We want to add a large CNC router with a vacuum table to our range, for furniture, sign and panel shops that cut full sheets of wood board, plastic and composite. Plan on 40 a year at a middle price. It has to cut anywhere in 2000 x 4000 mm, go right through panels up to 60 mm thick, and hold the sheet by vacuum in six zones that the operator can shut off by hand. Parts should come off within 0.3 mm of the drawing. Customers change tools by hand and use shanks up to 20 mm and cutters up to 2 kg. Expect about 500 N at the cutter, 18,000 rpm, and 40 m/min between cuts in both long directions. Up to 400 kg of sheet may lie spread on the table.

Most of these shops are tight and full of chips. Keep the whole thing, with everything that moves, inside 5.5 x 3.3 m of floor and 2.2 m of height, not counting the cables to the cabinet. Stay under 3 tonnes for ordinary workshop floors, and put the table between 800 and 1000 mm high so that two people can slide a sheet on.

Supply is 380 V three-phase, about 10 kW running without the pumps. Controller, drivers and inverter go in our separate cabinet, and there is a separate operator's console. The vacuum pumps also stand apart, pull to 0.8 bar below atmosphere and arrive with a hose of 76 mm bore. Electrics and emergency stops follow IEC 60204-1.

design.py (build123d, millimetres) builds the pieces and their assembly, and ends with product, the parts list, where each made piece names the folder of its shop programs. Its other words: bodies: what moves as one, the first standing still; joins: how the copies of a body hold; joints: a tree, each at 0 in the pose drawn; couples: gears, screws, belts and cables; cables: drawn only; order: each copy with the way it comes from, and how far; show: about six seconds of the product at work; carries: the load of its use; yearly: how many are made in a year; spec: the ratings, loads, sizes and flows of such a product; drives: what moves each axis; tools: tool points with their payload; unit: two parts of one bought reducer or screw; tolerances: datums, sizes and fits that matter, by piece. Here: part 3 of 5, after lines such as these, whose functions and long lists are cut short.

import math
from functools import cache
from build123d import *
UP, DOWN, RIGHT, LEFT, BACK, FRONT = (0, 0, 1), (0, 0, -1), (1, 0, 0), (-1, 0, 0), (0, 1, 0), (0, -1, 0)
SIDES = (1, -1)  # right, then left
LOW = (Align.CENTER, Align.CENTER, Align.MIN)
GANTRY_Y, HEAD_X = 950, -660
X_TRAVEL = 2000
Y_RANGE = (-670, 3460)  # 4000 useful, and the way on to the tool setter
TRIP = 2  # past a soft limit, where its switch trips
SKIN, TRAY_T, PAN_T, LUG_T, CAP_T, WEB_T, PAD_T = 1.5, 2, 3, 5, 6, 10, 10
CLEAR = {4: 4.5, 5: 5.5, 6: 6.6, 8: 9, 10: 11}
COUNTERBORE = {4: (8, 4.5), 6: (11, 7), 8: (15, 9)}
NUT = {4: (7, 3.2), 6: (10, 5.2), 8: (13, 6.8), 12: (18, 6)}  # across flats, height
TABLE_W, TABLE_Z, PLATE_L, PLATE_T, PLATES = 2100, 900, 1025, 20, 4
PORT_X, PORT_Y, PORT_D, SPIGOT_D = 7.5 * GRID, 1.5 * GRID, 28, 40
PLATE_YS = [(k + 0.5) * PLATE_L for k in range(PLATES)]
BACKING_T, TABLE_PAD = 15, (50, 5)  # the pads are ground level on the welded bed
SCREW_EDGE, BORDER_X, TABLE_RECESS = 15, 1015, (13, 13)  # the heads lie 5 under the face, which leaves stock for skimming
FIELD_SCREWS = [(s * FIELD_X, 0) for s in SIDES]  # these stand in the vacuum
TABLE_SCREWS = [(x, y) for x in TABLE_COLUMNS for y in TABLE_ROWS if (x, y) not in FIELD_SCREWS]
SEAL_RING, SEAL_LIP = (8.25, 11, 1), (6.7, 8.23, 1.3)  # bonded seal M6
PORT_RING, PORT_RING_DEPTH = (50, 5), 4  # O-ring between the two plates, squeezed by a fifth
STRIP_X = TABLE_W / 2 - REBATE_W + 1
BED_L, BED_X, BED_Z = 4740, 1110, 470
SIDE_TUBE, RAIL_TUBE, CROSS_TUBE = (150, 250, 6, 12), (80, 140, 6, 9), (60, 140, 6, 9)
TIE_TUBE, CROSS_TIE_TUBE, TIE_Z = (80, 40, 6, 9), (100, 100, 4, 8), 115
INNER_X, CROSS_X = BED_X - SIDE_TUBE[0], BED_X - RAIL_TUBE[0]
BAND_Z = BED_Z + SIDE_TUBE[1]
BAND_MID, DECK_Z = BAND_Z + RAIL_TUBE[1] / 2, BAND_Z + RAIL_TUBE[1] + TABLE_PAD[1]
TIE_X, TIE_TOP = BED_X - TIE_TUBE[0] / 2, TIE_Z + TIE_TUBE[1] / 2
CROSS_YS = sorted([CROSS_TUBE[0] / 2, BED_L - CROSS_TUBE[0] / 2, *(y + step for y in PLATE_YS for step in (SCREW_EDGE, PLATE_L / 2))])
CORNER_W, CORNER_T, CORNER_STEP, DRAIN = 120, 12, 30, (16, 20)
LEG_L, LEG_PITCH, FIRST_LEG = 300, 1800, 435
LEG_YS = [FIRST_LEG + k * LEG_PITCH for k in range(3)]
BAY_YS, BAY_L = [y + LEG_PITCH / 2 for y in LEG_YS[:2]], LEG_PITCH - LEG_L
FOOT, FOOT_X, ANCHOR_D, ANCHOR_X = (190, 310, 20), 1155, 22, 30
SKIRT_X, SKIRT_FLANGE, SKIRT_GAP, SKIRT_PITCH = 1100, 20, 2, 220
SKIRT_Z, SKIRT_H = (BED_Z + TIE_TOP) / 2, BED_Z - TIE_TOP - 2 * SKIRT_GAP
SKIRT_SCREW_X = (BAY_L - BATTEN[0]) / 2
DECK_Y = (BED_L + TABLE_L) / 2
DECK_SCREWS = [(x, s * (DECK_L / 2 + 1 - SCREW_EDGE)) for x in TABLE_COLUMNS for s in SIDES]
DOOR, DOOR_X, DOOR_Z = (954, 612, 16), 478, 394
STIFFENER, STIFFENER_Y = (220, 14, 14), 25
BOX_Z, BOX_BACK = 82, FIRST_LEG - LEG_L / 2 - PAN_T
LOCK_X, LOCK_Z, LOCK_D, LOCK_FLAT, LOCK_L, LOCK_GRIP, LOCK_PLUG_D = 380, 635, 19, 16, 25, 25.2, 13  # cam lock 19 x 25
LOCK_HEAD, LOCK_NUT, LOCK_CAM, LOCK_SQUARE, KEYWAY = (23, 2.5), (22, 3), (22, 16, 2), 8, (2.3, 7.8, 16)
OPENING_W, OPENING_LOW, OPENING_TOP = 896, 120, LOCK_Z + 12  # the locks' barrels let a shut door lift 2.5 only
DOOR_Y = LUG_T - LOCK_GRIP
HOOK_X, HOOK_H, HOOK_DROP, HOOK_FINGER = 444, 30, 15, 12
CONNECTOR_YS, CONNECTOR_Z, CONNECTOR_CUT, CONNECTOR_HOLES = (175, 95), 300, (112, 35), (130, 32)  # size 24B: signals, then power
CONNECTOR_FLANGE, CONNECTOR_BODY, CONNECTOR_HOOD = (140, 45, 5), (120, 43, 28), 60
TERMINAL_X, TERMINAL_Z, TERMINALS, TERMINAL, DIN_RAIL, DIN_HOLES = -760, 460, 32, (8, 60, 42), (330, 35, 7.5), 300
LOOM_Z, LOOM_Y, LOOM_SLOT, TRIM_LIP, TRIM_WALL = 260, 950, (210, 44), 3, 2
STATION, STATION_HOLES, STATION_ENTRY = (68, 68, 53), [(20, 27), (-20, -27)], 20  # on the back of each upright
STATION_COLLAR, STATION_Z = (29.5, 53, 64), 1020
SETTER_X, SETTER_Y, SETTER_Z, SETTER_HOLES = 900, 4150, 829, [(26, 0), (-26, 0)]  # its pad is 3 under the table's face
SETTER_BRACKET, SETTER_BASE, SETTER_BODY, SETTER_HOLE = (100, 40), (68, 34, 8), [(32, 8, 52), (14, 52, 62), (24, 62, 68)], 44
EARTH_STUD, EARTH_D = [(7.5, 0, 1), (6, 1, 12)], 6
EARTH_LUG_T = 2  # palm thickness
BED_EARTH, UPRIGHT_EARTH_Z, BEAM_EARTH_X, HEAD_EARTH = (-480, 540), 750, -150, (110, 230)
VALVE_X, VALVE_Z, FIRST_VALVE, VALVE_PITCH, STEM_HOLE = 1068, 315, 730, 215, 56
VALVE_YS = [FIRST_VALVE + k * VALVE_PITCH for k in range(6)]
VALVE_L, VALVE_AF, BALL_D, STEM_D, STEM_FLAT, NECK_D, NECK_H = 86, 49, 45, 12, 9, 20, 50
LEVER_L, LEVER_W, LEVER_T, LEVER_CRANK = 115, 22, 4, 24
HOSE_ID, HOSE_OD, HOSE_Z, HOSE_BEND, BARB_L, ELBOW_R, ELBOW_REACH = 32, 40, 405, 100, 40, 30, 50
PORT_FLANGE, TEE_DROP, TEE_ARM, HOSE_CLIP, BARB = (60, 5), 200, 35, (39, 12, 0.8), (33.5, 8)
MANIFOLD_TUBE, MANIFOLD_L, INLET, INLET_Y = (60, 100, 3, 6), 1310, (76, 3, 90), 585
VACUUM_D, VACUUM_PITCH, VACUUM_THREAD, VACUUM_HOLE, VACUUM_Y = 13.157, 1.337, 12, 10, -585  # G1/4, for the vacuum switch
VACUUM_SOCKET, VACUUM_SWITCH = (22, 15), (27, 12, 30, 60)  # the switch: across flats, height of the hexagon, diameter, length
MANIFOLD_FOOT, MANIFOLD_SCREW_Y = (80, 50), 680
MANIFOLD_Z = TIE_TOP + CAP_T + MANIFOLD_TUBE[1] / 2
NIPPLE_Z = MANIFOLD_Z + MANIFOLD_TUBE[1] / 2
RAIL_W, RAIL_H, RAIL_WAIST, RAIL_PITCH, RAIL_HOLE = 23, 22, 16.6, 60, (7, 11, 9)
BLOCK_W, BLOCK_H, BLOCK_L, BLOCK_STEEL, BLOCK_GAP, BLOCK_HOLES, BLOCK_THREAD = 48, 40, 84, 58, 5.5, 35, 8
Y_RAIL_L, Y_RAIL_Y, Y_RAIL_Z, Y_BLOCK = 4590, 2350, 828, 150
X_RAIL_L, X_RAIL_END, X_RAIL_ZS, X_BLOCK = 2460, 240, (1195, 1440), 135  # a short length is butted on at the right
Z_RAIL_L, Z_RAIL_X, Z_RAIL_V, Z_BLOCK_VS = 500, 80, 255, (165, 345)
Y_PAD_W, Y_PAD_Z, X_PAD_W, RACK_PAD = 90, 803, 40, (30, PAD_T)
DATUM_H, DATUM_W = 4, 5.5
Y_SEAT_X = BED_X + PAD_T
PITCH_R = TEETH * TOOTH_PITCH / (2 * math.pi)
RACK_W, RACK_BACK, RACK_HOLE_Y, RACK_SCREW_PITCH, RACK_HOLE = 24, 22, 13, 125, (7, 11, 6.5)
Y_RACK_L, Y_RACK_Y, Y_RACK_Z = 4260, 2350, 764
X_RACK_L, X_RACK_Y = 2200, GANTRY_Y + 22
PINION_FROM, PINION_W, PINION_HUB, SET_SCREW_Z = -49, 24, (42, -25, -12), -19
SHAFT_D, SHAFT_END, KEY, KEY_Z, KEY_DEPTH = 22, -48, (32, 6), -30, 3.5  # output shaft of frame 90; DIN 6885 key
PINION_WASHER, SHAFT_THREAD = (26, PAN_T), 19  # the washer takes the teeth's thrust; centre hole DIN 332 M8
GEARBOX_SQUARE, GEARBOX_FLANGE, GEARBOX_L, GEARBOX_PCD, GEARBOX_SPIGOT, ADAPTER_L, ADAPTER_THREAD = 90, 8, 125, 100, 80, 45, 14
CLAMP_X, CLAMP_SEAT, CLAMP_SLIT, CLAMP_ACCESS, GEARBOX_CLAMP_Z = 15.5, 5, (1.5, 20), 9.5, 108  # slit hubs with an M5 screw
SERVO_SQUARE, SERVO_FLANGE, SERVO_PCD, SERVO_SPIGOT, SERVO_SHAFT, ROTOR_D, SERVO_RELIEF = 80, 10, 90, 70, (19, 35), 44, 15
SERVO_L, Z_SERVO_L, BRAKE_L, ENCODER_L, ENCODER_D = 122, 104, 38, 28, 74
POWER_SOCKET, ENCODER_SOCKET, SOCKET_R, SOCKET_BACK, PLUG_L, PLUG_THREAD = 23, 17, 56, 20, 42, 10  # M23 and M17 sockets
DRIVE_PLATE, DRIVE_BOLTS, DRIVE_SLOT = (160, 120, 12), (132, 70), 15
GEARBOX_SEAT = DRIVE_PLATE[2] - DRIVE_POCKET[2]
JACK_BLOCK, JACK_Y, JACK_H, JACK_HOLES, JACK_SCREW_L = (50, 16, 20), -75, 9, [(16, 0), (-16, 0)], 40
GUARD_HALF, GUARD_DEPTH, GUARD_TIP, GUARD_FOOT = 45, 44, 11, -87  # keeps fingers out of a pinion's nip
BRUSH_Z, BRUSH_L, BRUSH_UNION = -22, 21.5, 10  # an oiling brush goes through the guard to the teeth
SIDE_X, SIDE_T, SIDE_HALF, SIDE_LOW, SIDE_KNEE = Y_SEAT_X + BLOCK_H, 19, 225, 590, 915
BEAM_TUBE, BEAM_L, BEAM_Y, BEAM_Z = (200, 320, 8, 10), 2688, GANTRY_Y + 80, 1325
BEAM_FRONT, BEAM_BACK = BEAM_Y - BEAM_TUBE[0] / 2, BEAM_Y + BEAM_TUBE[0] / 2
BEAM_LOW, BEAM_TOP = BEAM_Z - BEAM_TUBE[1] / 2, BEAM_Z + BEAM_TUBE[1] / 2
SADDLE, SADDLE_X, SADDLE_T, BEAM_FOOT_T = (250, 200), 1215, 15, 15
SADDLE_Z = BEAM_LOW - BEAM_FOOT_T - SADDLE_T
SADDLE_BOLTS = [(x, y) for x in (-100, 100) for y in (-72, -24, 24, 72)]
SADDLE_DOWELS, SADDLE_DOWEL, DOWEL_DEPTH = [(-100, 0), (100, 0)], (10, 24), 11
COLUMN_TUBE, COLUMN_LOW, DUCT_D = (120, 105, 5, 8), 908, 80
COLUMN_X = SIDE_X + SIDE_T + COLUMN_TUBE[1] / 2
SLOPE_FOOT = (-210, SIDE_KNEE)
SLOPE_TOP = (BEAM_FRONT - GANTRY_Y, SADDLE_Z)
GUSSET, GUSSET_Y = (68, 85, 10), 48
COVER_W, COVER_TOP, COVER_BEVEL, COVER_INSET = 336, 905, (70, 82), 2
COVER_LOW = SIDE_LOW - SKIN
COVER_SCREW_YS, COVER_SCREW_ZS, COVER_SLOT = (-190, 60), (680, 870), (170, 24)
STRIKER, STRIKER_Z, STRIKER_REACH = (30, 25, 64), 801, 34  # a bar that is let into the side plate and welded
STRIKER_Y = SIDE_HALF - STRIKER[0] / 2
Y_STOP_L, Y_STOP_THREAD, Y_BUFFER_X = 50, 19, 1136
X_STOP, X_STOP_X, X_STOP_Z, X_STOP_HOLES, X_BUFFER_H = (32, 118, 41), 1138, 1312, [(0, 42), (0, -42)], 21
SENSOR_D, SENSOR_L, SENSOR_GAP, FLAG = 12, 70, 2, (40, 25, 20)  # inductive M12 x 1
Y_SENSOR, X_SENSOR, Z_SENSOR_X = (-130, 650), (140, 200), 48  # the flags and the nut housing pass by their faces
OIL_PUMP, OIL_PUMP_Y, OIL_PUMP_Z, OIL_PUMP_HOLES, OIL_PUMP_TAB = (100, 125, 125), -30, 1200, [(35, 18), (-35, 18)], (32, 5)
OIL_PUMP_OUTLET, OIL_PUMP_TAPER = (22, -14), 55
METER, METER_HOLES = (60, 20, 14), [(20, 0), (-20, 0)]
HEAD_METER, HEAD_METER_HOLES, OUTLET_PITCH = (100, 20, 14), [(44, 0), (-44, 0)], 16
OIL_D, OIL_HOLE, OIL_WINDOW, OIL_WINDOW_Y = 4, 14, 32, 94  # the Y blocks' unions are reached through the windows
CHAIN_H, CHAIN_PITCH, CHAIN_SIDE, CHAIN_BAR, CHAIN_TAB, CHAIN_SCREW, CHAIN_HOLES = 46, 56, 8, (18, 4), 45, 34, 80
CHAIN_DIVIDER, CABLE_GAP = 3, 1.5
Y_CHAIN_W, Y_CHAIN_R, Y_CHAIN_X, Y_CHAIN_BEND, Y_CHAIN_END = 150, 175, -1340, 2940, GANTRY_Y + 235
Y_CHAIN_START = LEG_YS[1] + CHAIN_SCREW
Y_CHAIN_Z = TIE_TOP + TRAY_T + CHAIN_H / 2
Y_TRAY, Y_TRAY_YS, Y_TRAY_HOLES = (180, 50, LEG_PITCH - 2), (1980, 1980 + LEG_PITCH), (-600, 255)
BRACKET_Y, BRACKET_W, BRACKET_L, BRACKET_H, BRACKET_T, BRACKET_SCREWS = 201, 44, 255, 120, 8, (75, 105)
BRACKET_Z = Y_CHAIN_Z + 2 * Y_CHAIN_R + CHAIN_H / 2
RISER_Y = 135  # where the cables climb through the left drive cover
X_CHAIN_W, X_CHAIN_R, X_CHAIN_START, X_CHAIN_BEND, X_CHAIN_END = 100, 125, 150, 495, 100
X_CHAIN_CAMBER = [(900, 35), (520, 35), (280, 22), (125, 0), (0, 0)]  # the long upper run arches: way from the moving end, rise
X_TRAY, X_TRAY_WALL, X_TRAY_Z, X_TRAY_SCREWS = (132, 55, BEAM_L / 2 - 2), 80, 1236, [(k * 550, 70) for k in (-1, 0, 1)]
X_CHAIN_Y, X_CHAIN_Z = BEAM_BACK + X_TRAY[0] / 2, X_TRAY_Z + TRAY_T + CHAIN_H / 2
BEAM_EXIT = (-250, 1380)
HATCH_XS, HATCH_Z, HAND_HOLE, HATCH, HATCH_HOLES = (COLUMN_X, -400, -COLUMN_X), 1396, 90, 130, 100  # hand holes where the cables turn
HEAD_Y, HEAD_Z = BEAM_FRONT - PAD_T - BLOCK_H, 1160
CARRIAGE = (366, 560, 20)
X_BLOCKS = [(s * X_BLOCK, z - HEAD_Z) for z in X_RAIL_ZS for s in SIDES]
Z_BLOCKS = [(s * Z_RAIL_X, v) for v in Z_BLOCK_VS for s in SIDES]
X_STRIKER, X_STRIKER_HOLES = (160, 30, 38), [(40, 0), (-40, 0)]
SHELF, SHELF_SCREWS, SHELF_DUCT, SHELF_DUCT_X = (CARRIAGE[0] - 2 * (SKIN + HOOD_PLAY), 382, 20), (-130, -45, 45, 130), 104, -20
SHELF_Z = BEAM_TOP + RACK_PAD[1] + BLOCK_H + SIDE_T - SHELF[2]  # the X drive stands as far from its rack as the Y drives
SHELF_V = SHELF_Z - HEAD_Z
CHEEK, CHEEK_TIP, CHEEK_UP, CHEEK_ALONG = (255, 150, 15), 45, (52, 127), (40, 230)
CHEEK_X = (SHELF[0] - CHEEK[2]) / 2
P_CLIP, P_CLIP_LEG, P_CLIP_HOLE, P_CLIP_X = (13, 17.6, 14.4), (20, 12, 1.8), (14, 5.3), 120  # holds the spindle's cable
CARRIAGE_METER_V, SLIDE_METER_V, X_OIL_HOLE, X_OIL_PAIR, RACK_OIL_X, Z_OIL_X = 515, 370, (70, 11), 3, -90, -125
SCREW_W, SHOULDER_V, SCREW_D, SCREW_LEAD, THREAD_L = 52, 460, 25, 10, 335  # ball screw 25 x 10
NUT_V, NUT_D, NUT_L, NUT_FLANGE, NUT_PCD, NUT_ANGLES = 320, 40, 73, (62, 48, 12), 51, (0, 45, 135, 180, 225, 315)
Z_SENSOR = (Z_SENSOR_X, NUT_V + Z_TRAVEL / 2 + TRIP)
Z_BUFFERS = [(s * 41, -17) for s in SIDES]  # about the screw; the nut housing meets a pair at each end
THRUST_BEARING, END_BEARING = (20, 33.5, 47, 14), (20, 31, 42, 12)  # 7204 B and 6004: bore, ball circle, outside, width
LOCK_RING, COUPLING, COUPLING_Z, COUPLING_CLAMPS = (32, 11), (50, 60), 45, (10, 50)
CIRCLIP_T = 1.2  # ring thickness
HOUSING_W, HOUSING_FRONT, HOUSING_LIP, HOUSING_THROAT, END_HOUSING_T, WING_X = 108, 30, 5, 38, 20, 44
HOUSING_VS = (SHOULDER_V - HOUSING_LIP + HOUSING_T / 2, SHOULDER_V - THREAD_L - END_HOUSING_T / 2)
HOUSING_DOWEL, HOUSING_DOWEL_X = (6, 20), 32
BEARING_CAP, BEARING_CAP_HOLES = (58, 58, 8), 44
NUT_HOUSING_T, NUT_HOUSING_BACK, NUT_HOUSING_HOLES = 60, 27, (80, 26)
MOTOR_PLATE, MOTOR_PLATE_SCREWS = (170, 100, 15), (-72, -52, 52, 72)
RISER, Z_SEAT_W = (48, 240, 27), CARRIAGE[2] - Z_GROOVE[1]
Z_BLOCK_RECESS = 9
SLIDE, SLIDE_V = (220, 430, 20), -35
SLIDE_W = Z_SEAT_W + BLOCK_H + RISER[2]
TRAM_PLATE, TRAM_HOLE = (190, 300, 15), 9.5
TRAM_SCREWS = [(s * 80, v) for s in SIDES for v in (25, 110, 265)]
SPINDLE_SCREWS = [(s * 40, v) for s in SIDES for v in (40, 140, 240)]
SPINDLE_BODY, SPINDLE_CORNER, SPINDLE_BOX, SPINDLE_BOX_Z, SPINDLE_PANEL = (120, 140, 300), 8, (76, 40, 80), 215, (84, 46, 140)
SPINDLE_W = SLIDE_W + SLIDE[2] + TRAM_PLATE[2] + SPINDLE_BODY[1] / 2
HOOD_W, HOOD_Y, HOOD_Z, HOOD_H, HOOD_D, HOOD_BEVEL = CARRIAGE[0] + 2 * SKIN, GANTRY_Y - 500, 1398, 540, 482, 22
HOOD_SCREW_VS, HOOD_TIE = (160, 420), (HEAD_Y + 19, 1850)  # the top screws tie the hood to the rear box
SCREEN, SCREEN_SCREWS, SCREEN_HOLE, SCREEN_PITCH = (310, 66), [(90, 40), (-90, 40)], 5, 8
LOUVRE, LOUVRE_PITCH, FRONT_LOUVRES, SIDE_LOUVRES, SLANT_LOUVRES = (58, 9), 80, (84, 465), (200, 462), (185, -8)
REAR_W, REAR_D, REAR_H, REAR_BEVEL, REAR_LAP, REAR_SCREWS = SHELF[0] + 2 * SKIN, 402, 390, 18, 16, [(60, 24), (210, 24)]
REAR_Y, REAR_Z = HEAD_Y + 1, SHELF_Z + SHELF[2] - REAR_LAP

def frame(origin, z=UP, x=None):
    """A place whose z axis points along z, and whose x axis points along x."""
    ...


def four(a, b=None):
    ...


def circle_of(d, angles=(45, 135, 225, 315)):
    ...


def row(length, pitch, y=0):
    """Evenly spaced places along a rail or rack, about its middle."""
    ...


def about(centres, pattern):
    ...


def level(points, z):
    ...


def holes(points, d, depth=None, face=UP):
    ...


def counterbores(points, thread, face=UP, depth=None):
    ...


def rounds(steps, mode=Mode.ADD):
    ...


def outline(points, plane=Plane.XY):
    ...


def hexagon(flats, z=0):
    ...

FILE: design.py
def make_oil_brush():
    with BuildPart() as brush:
        rounds([(6, -BRUSH_L, 0)])
        extrude(hexagon(NUT[6][0]), BRUSH_UNION)
    return brush.part


def make_oil_pump():
    """Hangs by its tab, with its back on z = 0."""
    w, h, reach = OIL_PUMP
    with BuildPart() as pump:
        extrude(outline([(0, 0), (0, reach), (-h / 4, reach), (-h, reach - OIL_PUMP_TAPER), (-h, 0)], Plane.YZ), w / 2, both=True)
        Box(w, *OIL_PUMP_TAB, align=(Align.CENTER, Align.MIN, Align.MIN))
        holes(OIL_PUMP_HOLES, CLEAR[6])
    return pump.part


def make_metering_block(size, screws):
    with BuildPart() as block:
        Box(*size, align=LOW)
        counterbores(level(screws, size[2]), 4)
    return block.part


def make_cable_chain(width, radius, divider, bend, upper):
    """Runs along +x from its fixed end to the bend, and back through the points of the upper run."""
    with BuildLine() as line:  # the hinged links, which roll with the axis, are one solid
        Line((0, 0), (bend, 0))
        ThreePointArc((bend, 0), (bend + radius, radius), (bend, 2 * radius))
        Polyline((bend, 2 * radius), *upper)
    path = line.wire()
    count = round(path.length / CHAIN_PITCH)
    pins = [path @ (k / count) for k in range(count + 1)]
    links = [Location((a + b) / 2, math.degrees(math.atan2((b - a).Y, (b - a).X))) for a, b in zip(pins, pins[1:])]
    ends = [(0, (CHAIN_BAR[1] - CHAIN_H) / 2), (upper[-1][0], upper[-1][1] + (CHAIN_H - CHAIN_BAR[1]) / 2)]
    with BuildPart() as chain:
        for first, t in ((0, CHAIN_SIDE), (1, CHAIN_SIDE - 3)):  # outer and inner cheeks in turn
            with BuildSketch(Plane.XY.offset(width / 2)):
                with Locations(*links[first::2]):
                    SlotCenterToCenter(CHAIN_PITCH, CHAIN_H - 1 - first)
            extrude(amount=t)
        mirror(about=Plane.XY)
        with BuildSketch():  # cross bars, and a tab at each end
            with Locations(*links):
                with GridLocations(0, CHAIN_H - CHAIN_BAR[1] - 3, 1, 2):
                    Rectangle(*CHAIN_BAR)
            with Locations(*about(ends, [(CHAIN_BAR[0] / 2, 0)])):
                Rectangle(CHAIN_TAB + CHAIN_BAR[0] / 2, CHAIN_BAR[1], align=(Align.MAX, Align.CENTER))
        extrude(amount=width / 2 + 2, both=True)
        with BuildSketch(Plane.XY.offset(divider)):  # dividers between the motor cables and the signals
            with Locations(*links[1::2]):
                Rectangle(CHAIN_BAR[0] - 2, CHAIN_H - CHAIN_BAR[1] - 3)
        extrude(amount=CHAIN_DIVIDER / 2, both=True)
        holes([(x - CHAIN_SCREW, y, s * CHAIN_HOLES / 2) for x, y in ends for s in SIDES], CLEAR[6], CHAIN_BAR[1], BACK)
    return chain.part


# ======== Places
def outward(s, x, y, z):
    """On side s of the machine: z points outward, y up."""
    return frame((s * x, y, z), (s, 0, 0), (0, s, 0))


def across(s, x, y, z, t=0):
    """A plate across the bed, from y to y + t: x points outward, y up."""
    return frame((s * x, y + t * (s > 0), z), (0, -s, 0), (s, 0, 0))


def lengthwise(s, x, y, z, t):
    """A plate along the bed, from x to x + t outward: x points to the rear on both sides, y up."""
    return frame((x if s > 0 else -x - t, y, z), RIGHT)


def on(places, points, z=0, face=UP):
    return [place * frame((x, y, z), face) for place in places for x, y in points]


def datum(pads, flank, face=BACK):
    """A strip on each pad, with its ground flank at that place across the pad."""
    return on(pads, [(0, flank - face[1] * DATUM_W)], PAD_T + DATUM_H / 2, face)


def on_screw(v):
    return Pos(HEAD_X, HEAD_Y - SCREW_W, HEAD_Z + v)


def zone_hose(valve, turns, s, plate):
    """From a valve's elbow, level through the turns, and up to the port on side s of that plate."""
    x, y = s * PORT_X, PLATE_YS[plate] + PORT_Y
    drop = TEE_DROP + TEE_ARM if plate == 2 else PORT_FLANGE[1]
    return [*level([(VALVE_X - ELBOW_REACH - 2, VALVE_YS[valve]), *turns, (x, y)], HOSE_Z), (x, y, DECK_Z - drop - 2)]


def clip_place(end, before):
    way = (Vector(before) - Vector(end)).normalized()
    return frame(Vector(end) + way * BARB_L / 2, tuple(way))


PORT_YS = [y + PORT_Y for y in PLATE_YS]
HOSES = {
    "Front right hose": zone_hose(0, [(880, VALVE_YS[0])], 1, 0),
    "Front left hose": zone_hose(1, [(-PORT_X, VALVE_YS[1])], -1, 0),
    "Middle left hose": zone_hose(2, [(-PORT_X, VALVE_YS[2])], -1, 1),
    "Middle right hose": zone_hose(3, [(PORT_X, VALVE_YS[3])], 1, 1),
    "Rear left hose": zone_hose(4, [(700, VALVE_YS[4]), (700, LEG_YS[1]), (-PORT_X, LEG_YS[1])], -1, 2),
    "Rear right hose": zone_hose(5, [(820, VALVE_YS[5]), (820, PORT_YS[2])], 1, 2),
    "Link hose": [(PORT_X, PORT_YS[2] + TEE_ARM + 2, DECK_Z - TEE_DROP), (PORT_X, PORT_YS[3], DECK_Z - TEE_DROP), (PORT_X, PORT_YS[3], DECK_Z - PORT_FLANGE[1] - 2)],
}
HEAD = frame((HEAD_X, HEAD_Y, HEAD_Z), FRONT)
SPINDLE = Pos(HEAD_X, HEAD_Y - SPINDLE_W, HEAD_Z + SLIDE_V)
SHELF_TOP, MOTOR_V, FLAG_PAST = SHELF_Z + SHELF[2], CARRIAGE[1] + MOTOR_PLATE[2], TRIP + FLAG[0] / 2
CAP_V, END_V = SHOULDER_V + 2 * THRUST_BEARING[3], SHOULDER_V - THREAD_L
DRIVE_NAMES = ("right Y", "left Y", "X")
DRIVES = [outward(s, SIDE_X + SIDE_T + GEARBOX_SEAT, GANTRY_Y, Y_RACK_Z - PITCH_R) for s in SIDES]
DRIVES.append(frame((HEAD_X, X_RACK_Y + PITCH_R, SHELF_TOP + GEARBOX_SEAT), UP, LEFT))
ROLLED = (GANTRY_Y - Y_RACK_Y, Y_RACK_Y - GANTRY_Y, -HEAD_X)  # each pinion's way from the middle of its rack
X_CHAIN_LOW = SHELF_Z - CHAIN_H / 2
X_CHAIN_RUN = about([(HEAD_X + X_CHAIN_END, X_CHAIN_LOW)], X_CHAIN_CAMBER)

at = {}
# bed
at["Foot"] = [frame((s * FOOT_X, y, 0), UP, (s, 0, 0)) for s in SIDES for y in LEG_YS]
at["Leg cheek"] = [across(s, INNER_X, y + dy, 0, WEB_T) for s in SIDES for y in LEG_YS for dy in (-LEG_L / 2, LEG_L / 2 - WEB_T)]
at["Leg web"] = [outward(s, BED_X - WEB_T, y, BED_Z) for s in SIDES for y in LEG_YS]
at["Leg back"] = [outward(s, INNER_X, y, BED_Z) for s in SIDES for y in LEG_YS]
at["Side tie"] = [frame((s * TIE_X, y, TIE_Z), UP, (0, s, 0)) for s in SIDES for y in BAY_YS]
at["Cross tie"] = [Pos(0, y, TIE_TOP) for y in LEG_YS]
at["Skirt batten"] = [outward(s, SKIRT_X - SKIN - CAP_T, y + e * SKIRT_SCREW_X, SKIRT_Z) for s in SIDES for y in BAY_YS for e in (-1, 1)]
at["Tray arm"] = [frame((-BED_X, y + dy, TIE_Z), UP, LEFT) for y in Y_TRAY_YS for dy in Y_TRAY_HOLES]
at["Side beam"] = [frame((s * (BED_X + INNER_X) / 2, BED_L / 2, (BED_Z + BAND_Z) / 2), UP, BACK) for s in SIDES]
at["Side beam cap"] = [across(s, (BED_X + INNER_X) / 2, y, (BED_Z + BAND_Z) / 2, CAP_T) for s in SIDES for y in (-CAP_T, BED_L)]
at["Rail tube"] = [frame((s * (BED_X + CROSS_X) / 2, BED_L / 2, BAND_MID), UP, (0, s, 0)) for s in SIDES]
at["Cross member"] = [Pos(0, y, BAND_MID) for y in CROSS_YS]
at["Table pad"] = on(at["Cross member"], [(0, 0)], CROSS_TUBE[1] / 2)
at["Corner plate"], at["Rear corner plate"] = ([across(s, CROSS_X, y, BAND_Z, CORNER_T) for s in SIDES] for y in (-CORNER_T, BED_L))
at["Y rail pad"] = [outward(s, BED_X, Y_RAIL_Y, Y_PAD_Z) for s in SIDES]
at["Y datum strip"] = datum(at["Y rail pad"], Y_RAIL_Z - RAIL_W / 2 - Y_PAD_Z) + datum(at["Y rail pad"], Y_RACK_Z + RACK_BACK - Y_PAD_Z, FRONT)
at["Compartment back"] = [across(1, 0, BOX_BACK, BOX_Z, PAN_T)]
at["Compartment pan"] = [Pos(0, LUG_T, BOX_Z)]
at["Compartment roof"] = [Pos(0, LUG_T, BAND_Z - PAN_T)]
at["Door frame"] = [across(1, 0, 0, BOX_Z, LUG_T)]
at["Wall stiffener"] = [frame((s * INNER_X, STIFFENER_Y, BED_Z - STIFFENER[0] / 2), (s, 0, 0), UP) for s in SIDES]
at["Setter bracket"] = [Pos(SETTER_X, SETTER_Y, SETTER_Z - WEB_T)]
# a flag at each end of X and Y makes the home switches limit switches too; the two at the rear square the gantry
at["Home flag"] = [outward(s, BED_X, GANTRY_Y + Y_SENSOR[0] + y, Y_SENSOR[1]) for s, y in (*((s, Y_RANGE[1] + FLAG_PAST) for s in SIDES), (-1, Y_RANGE[0] - FLAG_PAST))]
at["Home flag"] += [Pos(X_SENSOR[0] + s * (X_TRAVEL / 2 + FLAG_PAST), HEAD_Y + X_SENSOR[1], BEAM_TOP) for s in SIDES]
at["Y rail"] = [outward(s, Y_SEAT_X, Y_RAIL_Y, Y_RAIL_Z) for s in SIDES]
at["Y rail screw"] = on(at["Y rail"], row(Y_RAIL_L, RAIL_PITCH), RAIL_H - RAIL_HOLE[2])
at["Y rack"] = [outward(s, Y_SEAT_X, Y_RACK_Y, Y_RACK_Z) for s in SIDES]
at["Y rack screw"] = on(at["Y rack"], row(Y_RACK_L, RACK_SCREW_PITCH, RACK_HOLE_Y), RACK_W - RACK_HOLE[2])
at["Y stop"] = [frame((s * Y_BUFFER_X, BED_L, STRIKER_Z), FRONT) for s in SIDES]
at["Y stop screw"] = on(at["Y stop"], [(0, 0)], -CORNER_T, DOWN)
at["Y buffer"] = [frame((s * Y_BUFFER_X, y, STRIKER_Z), way) for s in SIDES for y, way in ((0, BACK), (BED_L - Y_STOP_L, FRONT))]
# vacuum and table
at["Manifold"] = [frame((VALVE_X, BAY_YS[0], MANIFOLD_Z), UP, BACK)]
at["Manifold cap"] = [across(1, VALVE_X, BAY_YS[0] + y, MANIFOLD_Z, PAN_T) for y in (-MANIFOLD_L / 2 - PAN_T, MANIFOLD_L / 2)]
at["Manifold inlet"] = [frame((VALVE_X - MANIFOLD_TUBE[0] / 2, BAY_YS[0] + INLET_Y, MANIFOLD_Z), LEFT)]
at["Vacuum socket"] = [frame((VALVE_X - MANIFOLD_TUBE[0] / 2, BAY_YS[0] + VACUUM_Y, MANIFOLD_Z), LEFT)]
at["Vacuum switch"] = on(at["Vacuum socket"], [(0, 0)], VACUUM_SOCKET[1])
at["Manifold foot"] = [frame((VALVE_X, BAY_YS[0] + s * MANIFOLD_SCREW_Y, TIE_TOP), UP, (0, s, 0)) for s in SIDES]
at["Manifold screw"] = on(at["Manifold foot"], [(0, 0)], CAP_T)
at["Weld nipple"] = [Pos(VALVE_X, y, NIPPLE_Z) for y in VALVE_YS]
at["Valve body"] = at["Valve ball"] = at["Valve lever"] = [Pos(VALVE_X, y, VALVE_Z) for y in VALVE_YS]
at["Lever nut"] = [p * frame((NECK_H + 1 + LEVER_T, 0, 0), RIGHT) for p in at["Valve body"]]
at["Hose elbow"] = on(at["Valve body"], [(0, 0)], VALVE_L / 2)
at.update({name: [Pos(corners[0])] for name, corners in HOSES.items()})
at["Link hose"].append(Pos(-2 * PORT_X, 0, 0) * at["Link hose"][0])
at["Hose clip"] = [clip_place(*pair) for c in HOSES.values() for pair in (c[:2], c[:-3:-1])]
at["Hose clip"] += [Pos(-2 * PORT_X, 0, 0) * p for p in at["Hose clip"][-2:]]
at["Port tail"] = [Pos(s * PORT_X, PORT_YS[k], DECK_Z) for k in (0, 1, 3) for s in SIDES]
at["Port tee"] = [Pos(s * PORT_X, PORT_YS[2], DECK_Z) for s in SIDES]
at["Backing plate"] = [Pos(0, y, DECK_Z) for y in PLATE_YS]
at["Port O-ring"] = on(at["Backing plate"], [(s * PORT_X, PORT_Y) for s in SIDES], BACKING_T - PORT_RING_DEPTH + PORT_RING[1] / 2)
at["Rail cover"] = [frame((s * STRIP_X, y, DECK_Z + BACKING_T), UP, (s, 0, 0)) for s in SIDES for y in (PLATE_L, 3 * PLATE_L)]
at["Table plate"] = [Pos(0, y, TABLE_Z - PLATE_T) for y in PLATE_YS]
at["Table screw"] = on(at["Table plate"], TABLE_SCREWS, PLATE_T - TABLE_RECESS[1])
at["Bonded seal ring"] = on(at["Table plate"], FIELD_SCREWS, PLATE_T - TABLE_RECESS[1])
at["Bonded seal lip"] = on(at["Bonded seal ring"], [(0, 0)], (SEAL_RING[2] - SEAL_LIP[2]) / 2)
at["Field screw"] = on(at["Bonded seal ring"], [(0, 0)], SEAL_RING[2])
at["Tool setter"] = [Pos(SETTER_X, SETTER_Y, SETTER_Z)]
at["Setter screw"] = on(at["Tool setter"], SETTER_HOLES, SETTER_BASE[2])
at["Rear deck"] = [Pos(0, DECK_Y, DECK_Z)]
at["Deck screw"] = on(at["Rear deck"], DECK_SCREWS, PAN_T)
# skirts, doors and the bed's electrics
SKIRTS = [outward(s, SKIRT_X, y, SKIRT_Z) for s in SIDES for y in BAY_YS]
at["Valve skirt"], at["Cable skirt"], at["Skirt"] = [SKIRTS[0]], [SKIRTS[2]], SKIRTS[1::2]
at["Skirt screw"] = on(SKIRTS, four(2 * SKIRT_SCREW_X, SKIRT_PITCH))
at["Skirt grommet"] = [outward(-1, SKIRT_X - SKIN, LOOM_Y, LOOM_Z)]
at["Compartment grommet"] = [across(1, TERMINAL_X, BOX_BACK, LOOM_Z, PAN_T)]
at["Door seal"] = [frame((0, 0, DOOR_Z), FRONT)]
at["Door"] = [frame((s * DOOR_X, DOOR_Y, DOOR_Z), FRONT) for s in SIDES]
at["Door hook"] = [frame((s * DOOR_X + e * HOOK_X - PAN_T / 2, DOOR_Y + SKIN, OPENING_LOW), RIGHT) for s in SIDES for e in SIDES]
at["Cam lock"] = at["Lock plug"] = on(at["Door"], [(s * LOCK_X, LOCK_Z - DOOR_Z) for s in SIDES])
at["Cam lock nut"] = on(at["Cam lock"], [(0, 0)], -SKIN, DOWN)
at["Lock cam"] = on(at["Cam lock"], [(0, 0)], -LOCK_GRIP)
at["Cam screw"] = on(at["Lock cam"], [(0, 0)], -LOCK_CAM[2] - 1, DOWN)
at["Terminal rail"] = [frame((TERMINAL_X, BOX_BACK, TERMINAL_Z), FRONT)]
at["Terminal rail screw"] = on(at["Terminal rail"], [(s * DIN_HOLES / 2, 0) for s in SIDES], 1)
at["Terminal rail nut"] = on(at["Terminal rail"], [(s * DIN_HOLES / 2, 0) for s in SIDES], -PAN_T, DOWN)
at["Terminal row"] = on(at["Terminal rail"], [(0, 0)], DIN_RAIL[2])
at["Base connector"] = [frame((-INNER_X, y, CONNECTOR_Z), LEFT, DOWN) for y in CONNECTOR_YS]
at["Connector screw"] = on(at["Base connector"], four(*CONNECTOR_HOLES), CONNECTOR_FLANGE[2])
at["Connector nut"] = on(at["Base connector"], four(*CONNECTOR_HOLES), -PAN_T, DOWN)
at["Connector hood"] = on(at["Base connector"], [(0, 0)], CONNECTOR_BODY[2])

at["Y chain tray"] = [frame((Y_CHAIN_X, y, TIE_TOP), UP, BACK) for y in Y_TRAY_YS]
at["Y tray screw"] = [Pos(Y_CHAIN_X + s * CHAIN_HOLES / 2, y + dy, TIE_TOP + TRAY_T + CHAIN_BAR[1] * (y + dy == LEG_YS[1])) for y in Y_TRAY_YS for dy in Y_TRAY_HOLES for s in SIDES]
at["Y cable chain"] = [frame((Y_CHAIN_X, Y_CHAIN_START, Y_CHAIN_Z), RIGHT)]
# gantry
UPRIGHTS = [frame((s * SIDE_X, GANTRY_Y, 0), (s, 0, 0), (0, s, 0)) for s in SIDES]
at["Y guide block"] = [outward(s, Y_SEAT_X, GANTRY_Y + y, Y_RAIL_Z) for s in SIDES for y in (-Y_BLOCK, Y_BLOCK)]
at["Y block screw"] = on(at["Y guide block"], four(BLOCK_HOLES), BLOCK_H + SIDE_T)
at["Side plate"] = [lengthwise(s, SIDE_X, GANTRY_Y, SIDE_LOW, SIDE_T) for s in SIDES]
at["Y block datum strip"] = [frame((s * (SIDE_X - DATUM_H / 2), GANTRY_Y, Y_RAIL_Z + BLOCK_W / 2 + DATUM_W), DOWN, BACK) for s in SIDES]
SLOPE = Vector(0, SLOPE_FOOT[1] - SLOPE_TOP[1], SLOPE_TOP[0] - SLOPE_FOOT[0]).normalized()
at["Upright front"] = [frame(Vector(s * (SIDE_X + SIDE_T), GANTRY_Y + SLOPE_FOOT[0], SLOPE_FOOT[1]) - SLOPE * WEB_T / 2, tuple(SLOPE * s), (s, 0, 0)) for s in SIDES]
at["Upright column"] = [frame((s * COLUMN_X, BEAM_Y, COLUMN_LOW), RIGHT, UP) for s in SIDES]
at["Upright gusset"] = [across(-s, -SIDE_X, BEAM_Y + y, SADDLE_Z) for s in SIDES for y in (-GUSSET_Y, GUSSET_Y)]
at["Emergency stop station"] = at["Emergency stop button"] = [frame((s * COLUMN_X, BEAM_Y + COLUMN_TUBE[0] / 2, STATION_Z), BACK, LEFT) for s in SIDES]
at["Station screw"] = on(at["Emergency stop station"], STATION_HOLES, 11)
at["Upright saddle"] = [frame((s * SADDLE_X, BEAM_Y, SADDLE_Z), UP, (s, 0, 0)) for s in SIDES]
at["Beam foot"] = on(at["Upright saddle"], [(0, 0)], SADDLE_T)
at["Beam bolt"] = on(at["Upright saddle"], SADDLE_BOLTS, 0, DOWN)
at["Beam dowel"] = on(at["Upright saddle"][:1], SADDLE_DOWELS, SADDLE_T - DOWEL_DEPTH + 1)
at["Beam"] = [Pos(0, BEAM_Y, BEAM_Z)]
at["Right beam cap"], at["Left beam cap"] = ([outward(s, BEAM_L / 2, BEAM_Y, BEAM_Z)] for s in SIDES)
at["X rail pad"] = [frame((0, BEAM_FRONT, z), FRONT) for z in X_RAIL_ZS]
at["X rail"], at["X rail end"] = (on(at["X rail pad"], [(x, 0)], PAD_T) for x in (-X_RAIL_END / 2, (X_RAIL_L - X_RAIL_END) / 2))
at["X rail screw"] = on(at["X rail pad"], row(X_RAIL_L, RAIL_PITCH), PAD_T + RAIL_H - RAIL_HOLE[2])
at["X rack pad"] = [Pos(0, X_RACK_Y - RACK_HOLE_Y, BEAM_TOP)]
at["X rail datum strip"], at["X rack datum strip"] = datum(at["X rail pad"], -RAIL_W / 2), datum(at["X rack pad"], RACK_HOLE_Y - RACK_BACK)
at["X rack"] = [frame((0, X_RACK_Y, BEAM_TOP + RACK_PAD[1]), UP, LEFT)]
at["X rack screw"] = on(at["X rack"], row(X_RACK_L, RACK_SCREW_PITCH, RACK_HOLE_Y), RACK_W - RACK_HOLE[2])
at["X stop"] = [frame((s * X_STOP_X, BEAM_FRONT, X_STOP_Z), FRONT, (s, 0, 0)) for s in SIDES]
at["X stop screw"] = on(at["X stop"], X_STOP_HOLES, X_STOP[2] - COUNTERBORE[8][1])
at["X buffer"] = on(at["X stop"], [(-X_STOP[0] / 2, 0)], X_BUFFER_H, LEFT)
at["Y striker"] = on(UPRIGHTS, [(s * STRIKER_Y, STRIKER_Z) for s in SIDES], -STRIKER_REACH)
at["Y chain bracket"] = [frame((BRACKET_T - SIDE_X, GANTRY_Y + BRACKET_Y, BRACKET_Z), UP, LEFT)]
at["Bracket screw"] = [at["Y chain bracket"][0] * frame((0, 0, z), LEFT) for z in BRACKET_SCREWS]
at["Y chain screw"] = [frame((Y_CHAIN_X + s * CHAIN_HOLES / 2, Y_CHAIN_END - CHAIN_SCREW, BRACKET_Z - CHAIN_BAR[1]), DOWN) for s in SIDES]
at["X chain tray"] = [Pos(s * BEAM_L / 4, BEAM_BACK, X_TRAY_Z) for s in SIDES]
at["X tray screw"] = [p * frame((x, TRAY_T, z), BACK) for p in at["X chain tray"] for x, z in X_TRAY_SCREWS]
at["X cable chain"] = [frame((X_CHAIN_START, X_CHAIN_Y, X_CHAIN_Z), FRONT)]
ANCHORS = [(X_CHAIN_START - CHAIN_SCREW - BEAM_L / 4, (X_TRAY[0] + s * CHAIN_HOLES) / 2) for s in SIDES]
at["Chain anchor screw"] = on(at["X chain tray"][:1], ANCHORS, TRAY_T + CHAIN_BAR[1])
at["Chain anchor nut"] = on(at["X chain tray"][:1], ANCHORS, 0, DOWN)
at["Beam grommet"] = [frame((BEAM_EXIT[0], BEAM_BACK, BEAM_EXIT[1]), FRONT), *(Pos(s * COLUMN_X, BEAM_Y, BEAM_LOW) for s in SIDES)]
at["Beam hatch"] = [frame((x, BEAM_BACK, HATCH_Z), BACK) for x in HATCH_XS]
at["Hatch screw"] = on(at["Beam hatch"], four(HATCH_HOLES), TRAY_T)
at["Oil pump"] = [outward(-1, BEAM_L / 2 + CAP_T, BEAM_Y + OIL_PUMP_Y, OIL_PUMP_Z)]
at["Oil pump screw"] = on(at["Oil pump"], OIL_PUMP_HOLES, OIL_PUMP_TAB[1])
at["Metering block"] = on(UPRIGHTS, [(0, Y_RAIL_Z)], SIDE_T)
at["Metering block screw"] = on(at["Metering block"], METER_HOLES, METER[2] - COUNTERBORE[4][1])
at["Right drive cover"], at["Left drive cover"] = ([frame((s * SIDE_X, GANTRY_Y, COVER_LOW), UP, (s, 0, 0))] for s in SIDES)
at["Drive cover back"], at["Drive cover front"] = ([across(s, SIDE_X, GANTRY_Y + e * (SIDE_HALF + SKIN / 2), COVER_LOW) for s in SIDES] for e in SIDES)
at["Cover grommet"] = [Pos(Y_CHAIN_X, GANTRY_Y + RISER_Y, COVER_LOW)]
at["Cover floor screw"] = [frame((s * (SIDE_X + SIDE_T / 2), GANTRY_Y + y, COVER_LOW), DOWN) for s in SIDES for y in COVER_SCREW_YS]
at["Cover back screw"] = [frame((s * (SIDE_X + SIDE_T / 2), GANTRY_Y + SIDE_HALF + SKIN, z), BACK) for s in SIDES for z in COVER_SCREW_ZS]
# the three rack drives
at["Drive plate"] = on(DRIVES, [(0, 0)], -GEARBOX_SEAT)
at["Drive bolt"] = on(at["Drive plate"], four(*DRIVE_BOLTS), DRIVE_PLATE[2])
at["Gearbox housing"] = at["Gearbox input"] = DRIVES
at["Gearbox screw"] = on(DRIVES, circle_of(GEARBOX_PCD), GEARBOX_FLANGE)
at["Gearbox output"] = at["Pinion"] = at["Pinion key"] = [p * Rot(0, 0, math.degrees(way / PITCH_R)) for p, way in zip(DRIVES, ROLLED)]
at["Pinion set screw"] = on(at["Pinion"], [(0, SHAFT_D / 2 + KEY[1] - KEY_DEPTH + 8)], SET_SCREW_Z, BACK)
at["Pinion washer"] = on(at["Pinion"], [(0, 0)], PINION_FROM, DOWN)
at["Pinion screw"] = on(at["Pinion washer"], [(0, 0)], PINION_WASHER[1])
at["Servo stator"] = at["Servo rotor"] = [p * Pos(0, 0, GEARBOX_L) * Rot(0, 0, turn) for p, turn in zip(DRIVES, (0, 180, 0))]
at["Servo encoder"] = on(at["Servo stator"], [(0, 0)], SERVO_L)
at["Jack block"] = on(at["Drive plate"], [(0, JACK_Y)])
at["Jack block screw"] = on(at["Jack block"], JACK_HOLES, JACK_BLOCK[2])
at["Jack screw"] = on(at["Drive plate"], [(0, -DRIVE_PLATE[1] / 2 - JACK_SCREW_L)], JACK_H, FRONT)
at["Jack nut"] = on(at["Jack block"], [(0, -JACK_BLOCK[1] / 2)], JACK_H, FRONT)
at["Pinion guard"] = [p * Pos(0, 0, -t) for p, t in zip(at["Drive plate"], (SIDE_T, SIDE_T, SHELF[2]))]
at["Guard screw"] = on(at["Pinion guard"], about([(0, JACK_Y)], JACK_HOLES), -PAN_T, DOWN)
at["Oil brush"] = on(at["Pinion guard"], [(GUARD_HALF, 0)], BRUSH_Z, RIGHT)
# carriage
at["Carriage plate"] = [HEAD]
at["X guide block"] = on([HEAD], X_BLOCKS, -BLOCK_H)
at["X block screw"] = on([HEAD], about(X_BLOCKS, four(BLOCK_HOLES)), CARRIAGE[2] - COUNTERBORE[6][1])
at["X striker"] = on([HEAD], [(0, X_STOP_Z - HEAD_Z)], 0, DOWN)
at["X striker screw"] = on(at["X striker"], X_STRIKER_HOLES, X_STRIKER[2] - COUNTERBORE[8][1])
at["Drive shelf"] = [Pos(HEAD_X, HEAD_Y, SHELF_Z)]
at["Shelf screw"] = on([HEAD], [(x, SHELF_V + SHELF[2] / 2) for x in SHELF_SCREWS], CARRIAGE[2] - COUNTERBORE[8][1])
at["Shelf cheek"] = [frame((HEAD_X + s * CHEEK_X - CHEEK[2] / 2, HEAD_Y, SHELF_TOP), RIGHT) for s in SIDES]
at["Cheek front screw"] = on([HEAD], [(s * CHEEK_X, SHELF_V + SHELF[2] + v) for s in SIDES for v in CHEEK_UP], CARRIAGE[2])
at["Cheek floor screw"] = on(at["Drive shelf"], [(s * CHEEK_X, y) for s in SIDES for y in CHEEK_ALONG], 0, DOWN)
at["X chain screw"] = [frame((HEAD_X + X_CHAIN_END - CHAIN_SCREW, X_CHAIN_Y + s * CHAIN_HOLES / 2, SHELF_Z - CHAIN_BAR[1]), DOWN) for s in SIDES]
at["Head metering block"] = on([HEAD], [(0, CARRIAGE_METER_V)], 0, DOWN) + on([HEAD], [(0, SLIDE_METER_V)], SLIDE_W + SLIDE[2])
at["Head metering screw"] = on(at["Head metering block"], HEAD_METER_HOLES, HEAD_METER[2] - COUNTERBORE[4][1])
at["Z rail"] = [HEAD * Pos(s * Z_RAIL_X, Z_RAIL_V, Z_SEAT_W) * Rot(0, 0, 90) for s in SIDES]
at["Z rail screw"] = on(at["Z rail"], row(Z_RAIL_L, RAIL_PITCH), RAIL_H - RAIL_HOLE[2])
at["Thrust housing"], at["End housing"] = [on_screw(SHOULDER_V - HOUSING_LIP)], [on_screw(END_V - END_HOUSING_T)]
at["Housing screw"] = on([HEAD], [(s * WING_X, v) for v in HOUSING_VS for s in SIDES], COUNTERBORE[8][1], DOWN)
at["Housing dowel"] = on([HEAD], [(s * HOUSING_DOWEL_X, v) for v in HOUSING_VS for s in SIDES], CARRIAGE[2] - HOUSING_DOWEL[1] / 2)
at["Thrust bearing outer ring"] = at["Thrust bearing inner ring"] = [on_screw(SHOULDER_V), on_screw(SHOULDER_V + THRUST_BEARING[3])]
at["End bearing outer ring"] = at["End bearing inner ring"] = [on_screw(END_V - END_BEARING[3])]
at["Circlip"] = [on_screw(END_V - END_BEARING[3] - CIRCLIP_T)]
at["Bearing cap"] = at["Bearing lock nut"] = [on_screw(CAP_V)]
at["Bearing cap screw"] = on(at["Bearing cap"], four(BEARING_CAP_HOLES), BEARING_CAP[2])
at["Z buffer"] = on(at["Thrust housing"], Z_BUFFERS, 0, DOWN) + on(at["End housing"], Z_BUFFERS, END_HOUSING_T)
at["Ball screw"], at["Coupling"] = [on_screw(SHOULDER_V)], [on_screw(SHOULDER_V + COUPLING_Z) * Rot(0, 0, 180)]
at["Clamp screw"] = on(DRIVES, [(CLAMP_X, CLAMP_SEAT)], GEARBOX_CLAMP_Z, BACK) + [p for z in COUPLING_CLAMPS for p in on(at["Coupling"], [(CLAMP_X, CLAMP_SEAT)], z, BACK)]
at["Z motor plate"] = [on_screw(CARRIAGE[1])]
at["Motor dowel"] = on(at["Z motor plate"], [(s * HOUSING_DOWEL_X, SCREW_W - CARRIAGE[2] / 2) for s in SIDES], -HOUSING_DOWEL[1] / 2)
at["Motor plate screw"] = on(at["Z motor plate"], [(x, SCREW_W - CARRIAGE[2] / 2) for x in MOTOR_PLATE_SCREWS], MOTOR_PLATE[2])
at["Z servo stator"] = at["Z servo rotor"] = [on_screw(MOTOR_V) * Rot(0, 0, 180)]
at["Z servo brake"] = on(at["Z servo stator"], [(0, 0)], Z_SERVO_L)
at["Z servo encoder"] = on(at["Z servo brake"], [(0, 0)], BRAKE_L)
at["Servo screw"] = on(at["Servo stator"] + at["Z servo stator"], circle_of(SERVO_PCD), SERVO_FLANGE)
at["Power plug"] = on(at["Servo encoder"] + at["Z servo brake"], [(SOCKET_R - PLUG_THREAD, 0)], -SOCKET_BACK, RIGHT)
at["Power plug"] += on([SPINDLE], [(0, -(SPINDLE_BODY[1] + SPINDLE_BOX[1]) / 2)], SPINDLE_BOX_Z + SPINDLE_BOX[2] + 2)
at["Encoder plug"] = on(at["Servo encoder"] + at["Z servo encoder"], [(SOCKET_R - PLUG_THREAD, 0)], ENCODER_L / 2, RIGHT)
at["Home switch"] = [outward(s, BED_X + FLAG[2] + SENSOR_GAP, GANTRY_Y + Y_SENSOR[0], Y_SENSOR[1]) for s in SIDES]
at["Home switch"] += on(at["Drive shelf"], [X_SENSOR], BEAM_TOP + FLAG[2] + SENSOR_GAP - SHELF_Z) + on([HEAD], [Z_SENSOR], SCREW_W - NUT_HOUSING_BACK - SENSOR_GAP, DOWN)
at["Switch nut"] = [outward(s, SIDE_X + SIDE_T, GANTRY_Y + Y_SENSOR[0], Y_SENSOR[1]) for s in SIDES] + on(at["Drive shelf"], [X_SENSOR], SHELF[2]) + on([HEAD], [Z_SENSOR], 0, DOWN)
at["Cable clip"] = [Pos(HEAD_X + P_CLIP_X, HEAD_Y - CARRIAGE[2] / 2, HEAD_Z + CARRIAGE[1])]
at["Cable clip screw"] = on(at["Cable clip"], [(P_CLIP_HOLE[0], 0)], P_CLIP_LEG[2])
at["Hood"], at["Hood top"] = [Pos(HEAD_X, HOOD_Y, HOOD_Z)], [Pos(HEAD_X, HOOD_Y, HOOD_Z + HOOD_H)]
at["Hood screw"] = [frame((HEAD_X + s * HOOD_W / 2, y, z), (s, 0, 0)) for s in SIDES for y, z in (*((HEAD_Y - CARRIAGE[2] / 2, HEAD_Z + v) for v in HOOD_SCREW_VS), HOOD_TIE)]
at["Hood nut"] = [frame((HEAD_X + s * REAR_W / 2, *HOOD_TIE), (s, 0, 0)) for s in SIDES]
at["Vent screen"] = [frame((HEAD_X, HOOD_Y + SKIN, HOOD_Z + z), BACK, x) for z, x in zip(FRONT_LOUVRES, (RIGHT, LEFT))]
at["Screen screw"], at["Screen nut"] = on(at["Vent screen"], SCREEN_SCREWS, -SKIN, DOWN), on(at["Vent screen"], SCREEN_SCREWS, SKIN)
at["Rear hood"], at["Rear hood top"] = [Pos(HEAD_X, REAR_Y, REAR_Z)], [Pos(HEAD_X, REAR_Y, REAR_Z + REAR_H)]
at["Rear hood screw"] = [frame((HEAD_X + s * REAR_W / 2, HEAD_Y + y, SHELF_TOP + z), (s, 0, 0)) for s in SIDES for y, z in REAR_SCREWS]
# slide
at["Z guide block"] = [p * Rot(0, 0, 90) for p in on([HEAD], Z_BLOCKS, Z_SEAT_W)]
at["Slide riser"] = on([HEAD], [(s * Z_RAIL_X, sum(Z_BLOCK_VS) / 2) for s in SIDES], SLIDE_W - RISER[2])
at["Slide plate"] = on([HEAD], [(0, SLIDE_V)], SLIDE_W)
at["Z block screw"] = on([HEAD], about(Z_BLOCKS, four(BLOCK_HOLES)), SLIDE_W + SLIDE[2] - Z_BLOCK_RECESS)
at["Ball nut"], at["Nut housing"] = [on_screw(NUT_V)], [on_screw(NUT_V - NUT_HOUSING_T)]
at["Ball nut screw"] = on(at["Ball nut"], circle_of(NUT_PCD, NUT_ANGLES), NUT_FLANGE[2])
at["Nut housing screw"] = on([HEAD], about([(0, NUT_V - NUT_HOUSING_T / 2)], four(*NUT_HOUSING_HOLES)), SLIDE_W + SLIDE[2] - COUNTERBORE[8][1])
at["Spindle plate"] = on(at["Slide plate"], [(0, 0)], SLIDE[2])
at["Spindle screw"] = on(at["Spindle plate"], SPINDLE_SCREWS, COUNTERBORE[8][1], DOWN)
at["Tram screw"] = on(at["Spindle plate"], TRAM_SCREWS, TRAM_PLATE[2])
at["Spindle body"] = at["Spindle shaft"] = at["Collet"] = at["Collet nut"] = at["Cutter"] = [SPINDLE]
# earth points: studs on both doors and the left upright, screws in the bed, the beam and the carriage
at["Earth stud"] = [*(frame((s * DOOR_X, DOOR_Y + SKIN, DOOR_Z), BACK, DOWN) for s in SIDES), frame((-SIDE_X - SIDE_T, GANTRY_Y + RISER_Y, UPRIGHT_EARTH_Z), LEFT, DOWN)]
EARTH_SEATS = [frame((BED_EARTH[0], BOX_BACK, BED_EARTH[1]), FRONT, LEFT), frame((BEAM_EARTH_X, BEAM_BACK, BEAM_EXIT[1]), BACK), frame((HEAD_X + HEAD_EARTH[0], HEAD_Y + HEAD_EARTH[1], SHELF_TOP), UP, LEFT)]
at["Earth terminal"] = on(at["Earth stud"], [(0, 0)], EARTH_STUD[0][2]) + EARTH_SEATS
at["Earth screw"] = on(EARTH_SEATS, [(0, 0)], EARTH_LUG_T)
at["Earth nut"] = on(at["Earth terminal"][:3], [(0, 0)], EARTH_LUG_T) + on(EARTH_SEATS[:1], [(0, 0)], -PAN_T, DOWN)


# ======== Cables and oil lines
def lanes(sizes):
    """Lays cables side by side about a chain's middle."""
    edge, places = 0, {}
    for name, d in sizes.items():
        places[name], edge = edge + d / 2, edge + d + CABLE_GAP
    return {name: u - (edge - CABLE_GAP) / 2 for name, u in places.items()}


def cable(d, *legs, finish="black rubber"):
    """A cable through the corners of its legs, (body, corners), with bends of 3.3 diameters; a corner's fourth number is a radius of its own."""
    corners = [(body, Vector(c[:3]), c[3] if len(c) > 3 else 3.3 * d) for body, points in legs for c in points]
    ways = [(b[1] - a[1]).normalized() for a, b in zip(corners, corners[1:])]
    through = [(*corners[0][:2], ways[0])]
    for (body, p, radius), a, b in zip(corners[1:], ways, ways[1:]):
        reach = radius * math.tan(math.radians(a.get_angle(b)) / 2)
        for point, way in ((p - a * reach, a), (p + b * reach, b)):
            if (point - through[-1][1]).length > 1:
                through.append((body, point, way))
    through.append((*corners[-1][:2], ways[-1]))
    return {"d": d, "finish": finish, "through": [[body, list(p), list(way)] for body, p, way in through]}


Y_SIGNALS = {"left Y encoder": 7, "left Y home": 5, "stops": 6, "oil pump": 5, "right Y encoder": 7, "right Y home": 5}
X_SIGNALS = {"X encoder": 7, "Z encoder": 7, "X home": 5, "Z home": 5}
Y_POWER, X_POWER = {"left Y power": 9, "right Y power": 9}, {"X power": 9, "Z power": 9, "spindle": 13}
LOOM = Y_SIGNALS | X_SIGNALS | Y_POWER | X_POWER
Y_LANE = lanes(Y_SIGNALS | X_SIGNALS | {"divider": CHAIN_DIVIDER} | Y_POWER | X_POWER | {"earth": EARTH_D})
X_LANE = lanes({"earth": EARTH_D} | X_POWER | {"divider": CHAIN_DIVIDER, "oil": OIL_D} | dict(reversed(X_SIGNALS.items())))
ENTRY_LANE, SETTER_LEAD, VACUUM_LEAD = Y_LANE | {"setter": -85, "vacuum": 85}, 6, 5
BUNDLE = {name: (15 * (k // 3 - 1.5), 15 * (k % 3 - 1)) for k, name in enumerate([*list(Y_SIGNALS)[3:], *X_SIGNALS, "right Y power", *X_POWER, "oil"])}  # places in the round ducts
ENCODERS = [name for name in LOOM if name.endswith("encoder")]
TERMINAL_Y, TERMINAL_FRONT = BOX_BACK - DIN_RAIL[2] - TERMINAL[2] / 2, BOX_BACK - DIN_RAIL[2] - TERMINAL[2]
PUMP_PORT = (-BEAM_L / 2 - CAP_T, BEAM_Y + OIL_PUMP_Y, OIL_PUMP_Z + OIL_PUMP_OUTLET[1])


def end_of(name, k, z, x=0):
    return tuple((at[name][k] * Pos(x, 0, z)).position)


def from_terminals(u):
    return [(TERMINAL_X + u, TERMINAL_Y, TERMINAL_Z - TERMINAL[1] / 2), (TERMINAL_X + u, TERMINAL_Y, LOOM_Z)]


def from_connector(name):
    """An encoder's cable passes the terminals by, with its screen unbroken."""
    y = CONNECTOR_YS[0] + 8 * (1.5 - ENCODERS.index(name))
    return [(CONNECTOR_BODY[2] / 2 - INNER_X, y, LOOM_Z), (TERMINAL_X + Y_LANE[name], y, LOOM_Z)]

def to_gantry(name):
    """From the compartment, out through the left skirt, and along the Y chain into the left drive cover."""
    u, top, bend = Y_LANE[name], Y_CHAIN_Z + 2 * Y_CHAIN_R, Y_CHAIN_BEND + Y_CHAIN_R
    x, y = Y_CHAIN_X + u, LOOM_Y + u
    start = from_connector(name) if name in ENCODERS else from_terminals(u)
    bed = [*start, (TERMINAL_X + u, y, LOOM_Z), (x, y, LOOM_Z), (x, LOOM_Y + 250, LOOM_Z), (x, LOOM_Y + 550, Y_CHAIN_Z), (x, bend, Y_CHAIN_Z, Y_CHAIN_R), (x, bend, top, Y_CHAIN_R)]
    return [("frame", bed), ("gantry", [(x, GANTRY_Y + RISER_Y, top), (x, GANTRY_Y + RISER_Y, SIDE_LOW + 40)])]


def in_column(s, offset, *heights):
    return [(s * COLUMN_X + offset[0], BEAM_Y + offset[1], z) for z in heights]


def to_beam(name):
    return [*to_gantry(name), ("gantry", in_column(-1, BUNDLE[name], COVER_TOP - 45, BEAM_EXIT[1] - BUNDLE[name][0]))]


def to_right_cover(name):
    a, b = BUNDLE[name]
    return [*to_beam(name), ("gantry", in_column(1, (-a, b), BEAM_EXIT[1] - a, COVER_TOP - 45))]


def out_of_beam(name):
    (a, b), y = BUNDLE[name], X_CHAIN_Y + X_LANE[name]
    x, z = BEAM_EXIT[0] - b, BEAM_EXIT[1] - a
    return "gantry", [(x, BEAM_Y + b, z), (x, y, z), (BEAM_EXIT[0] + 100, y, z)]
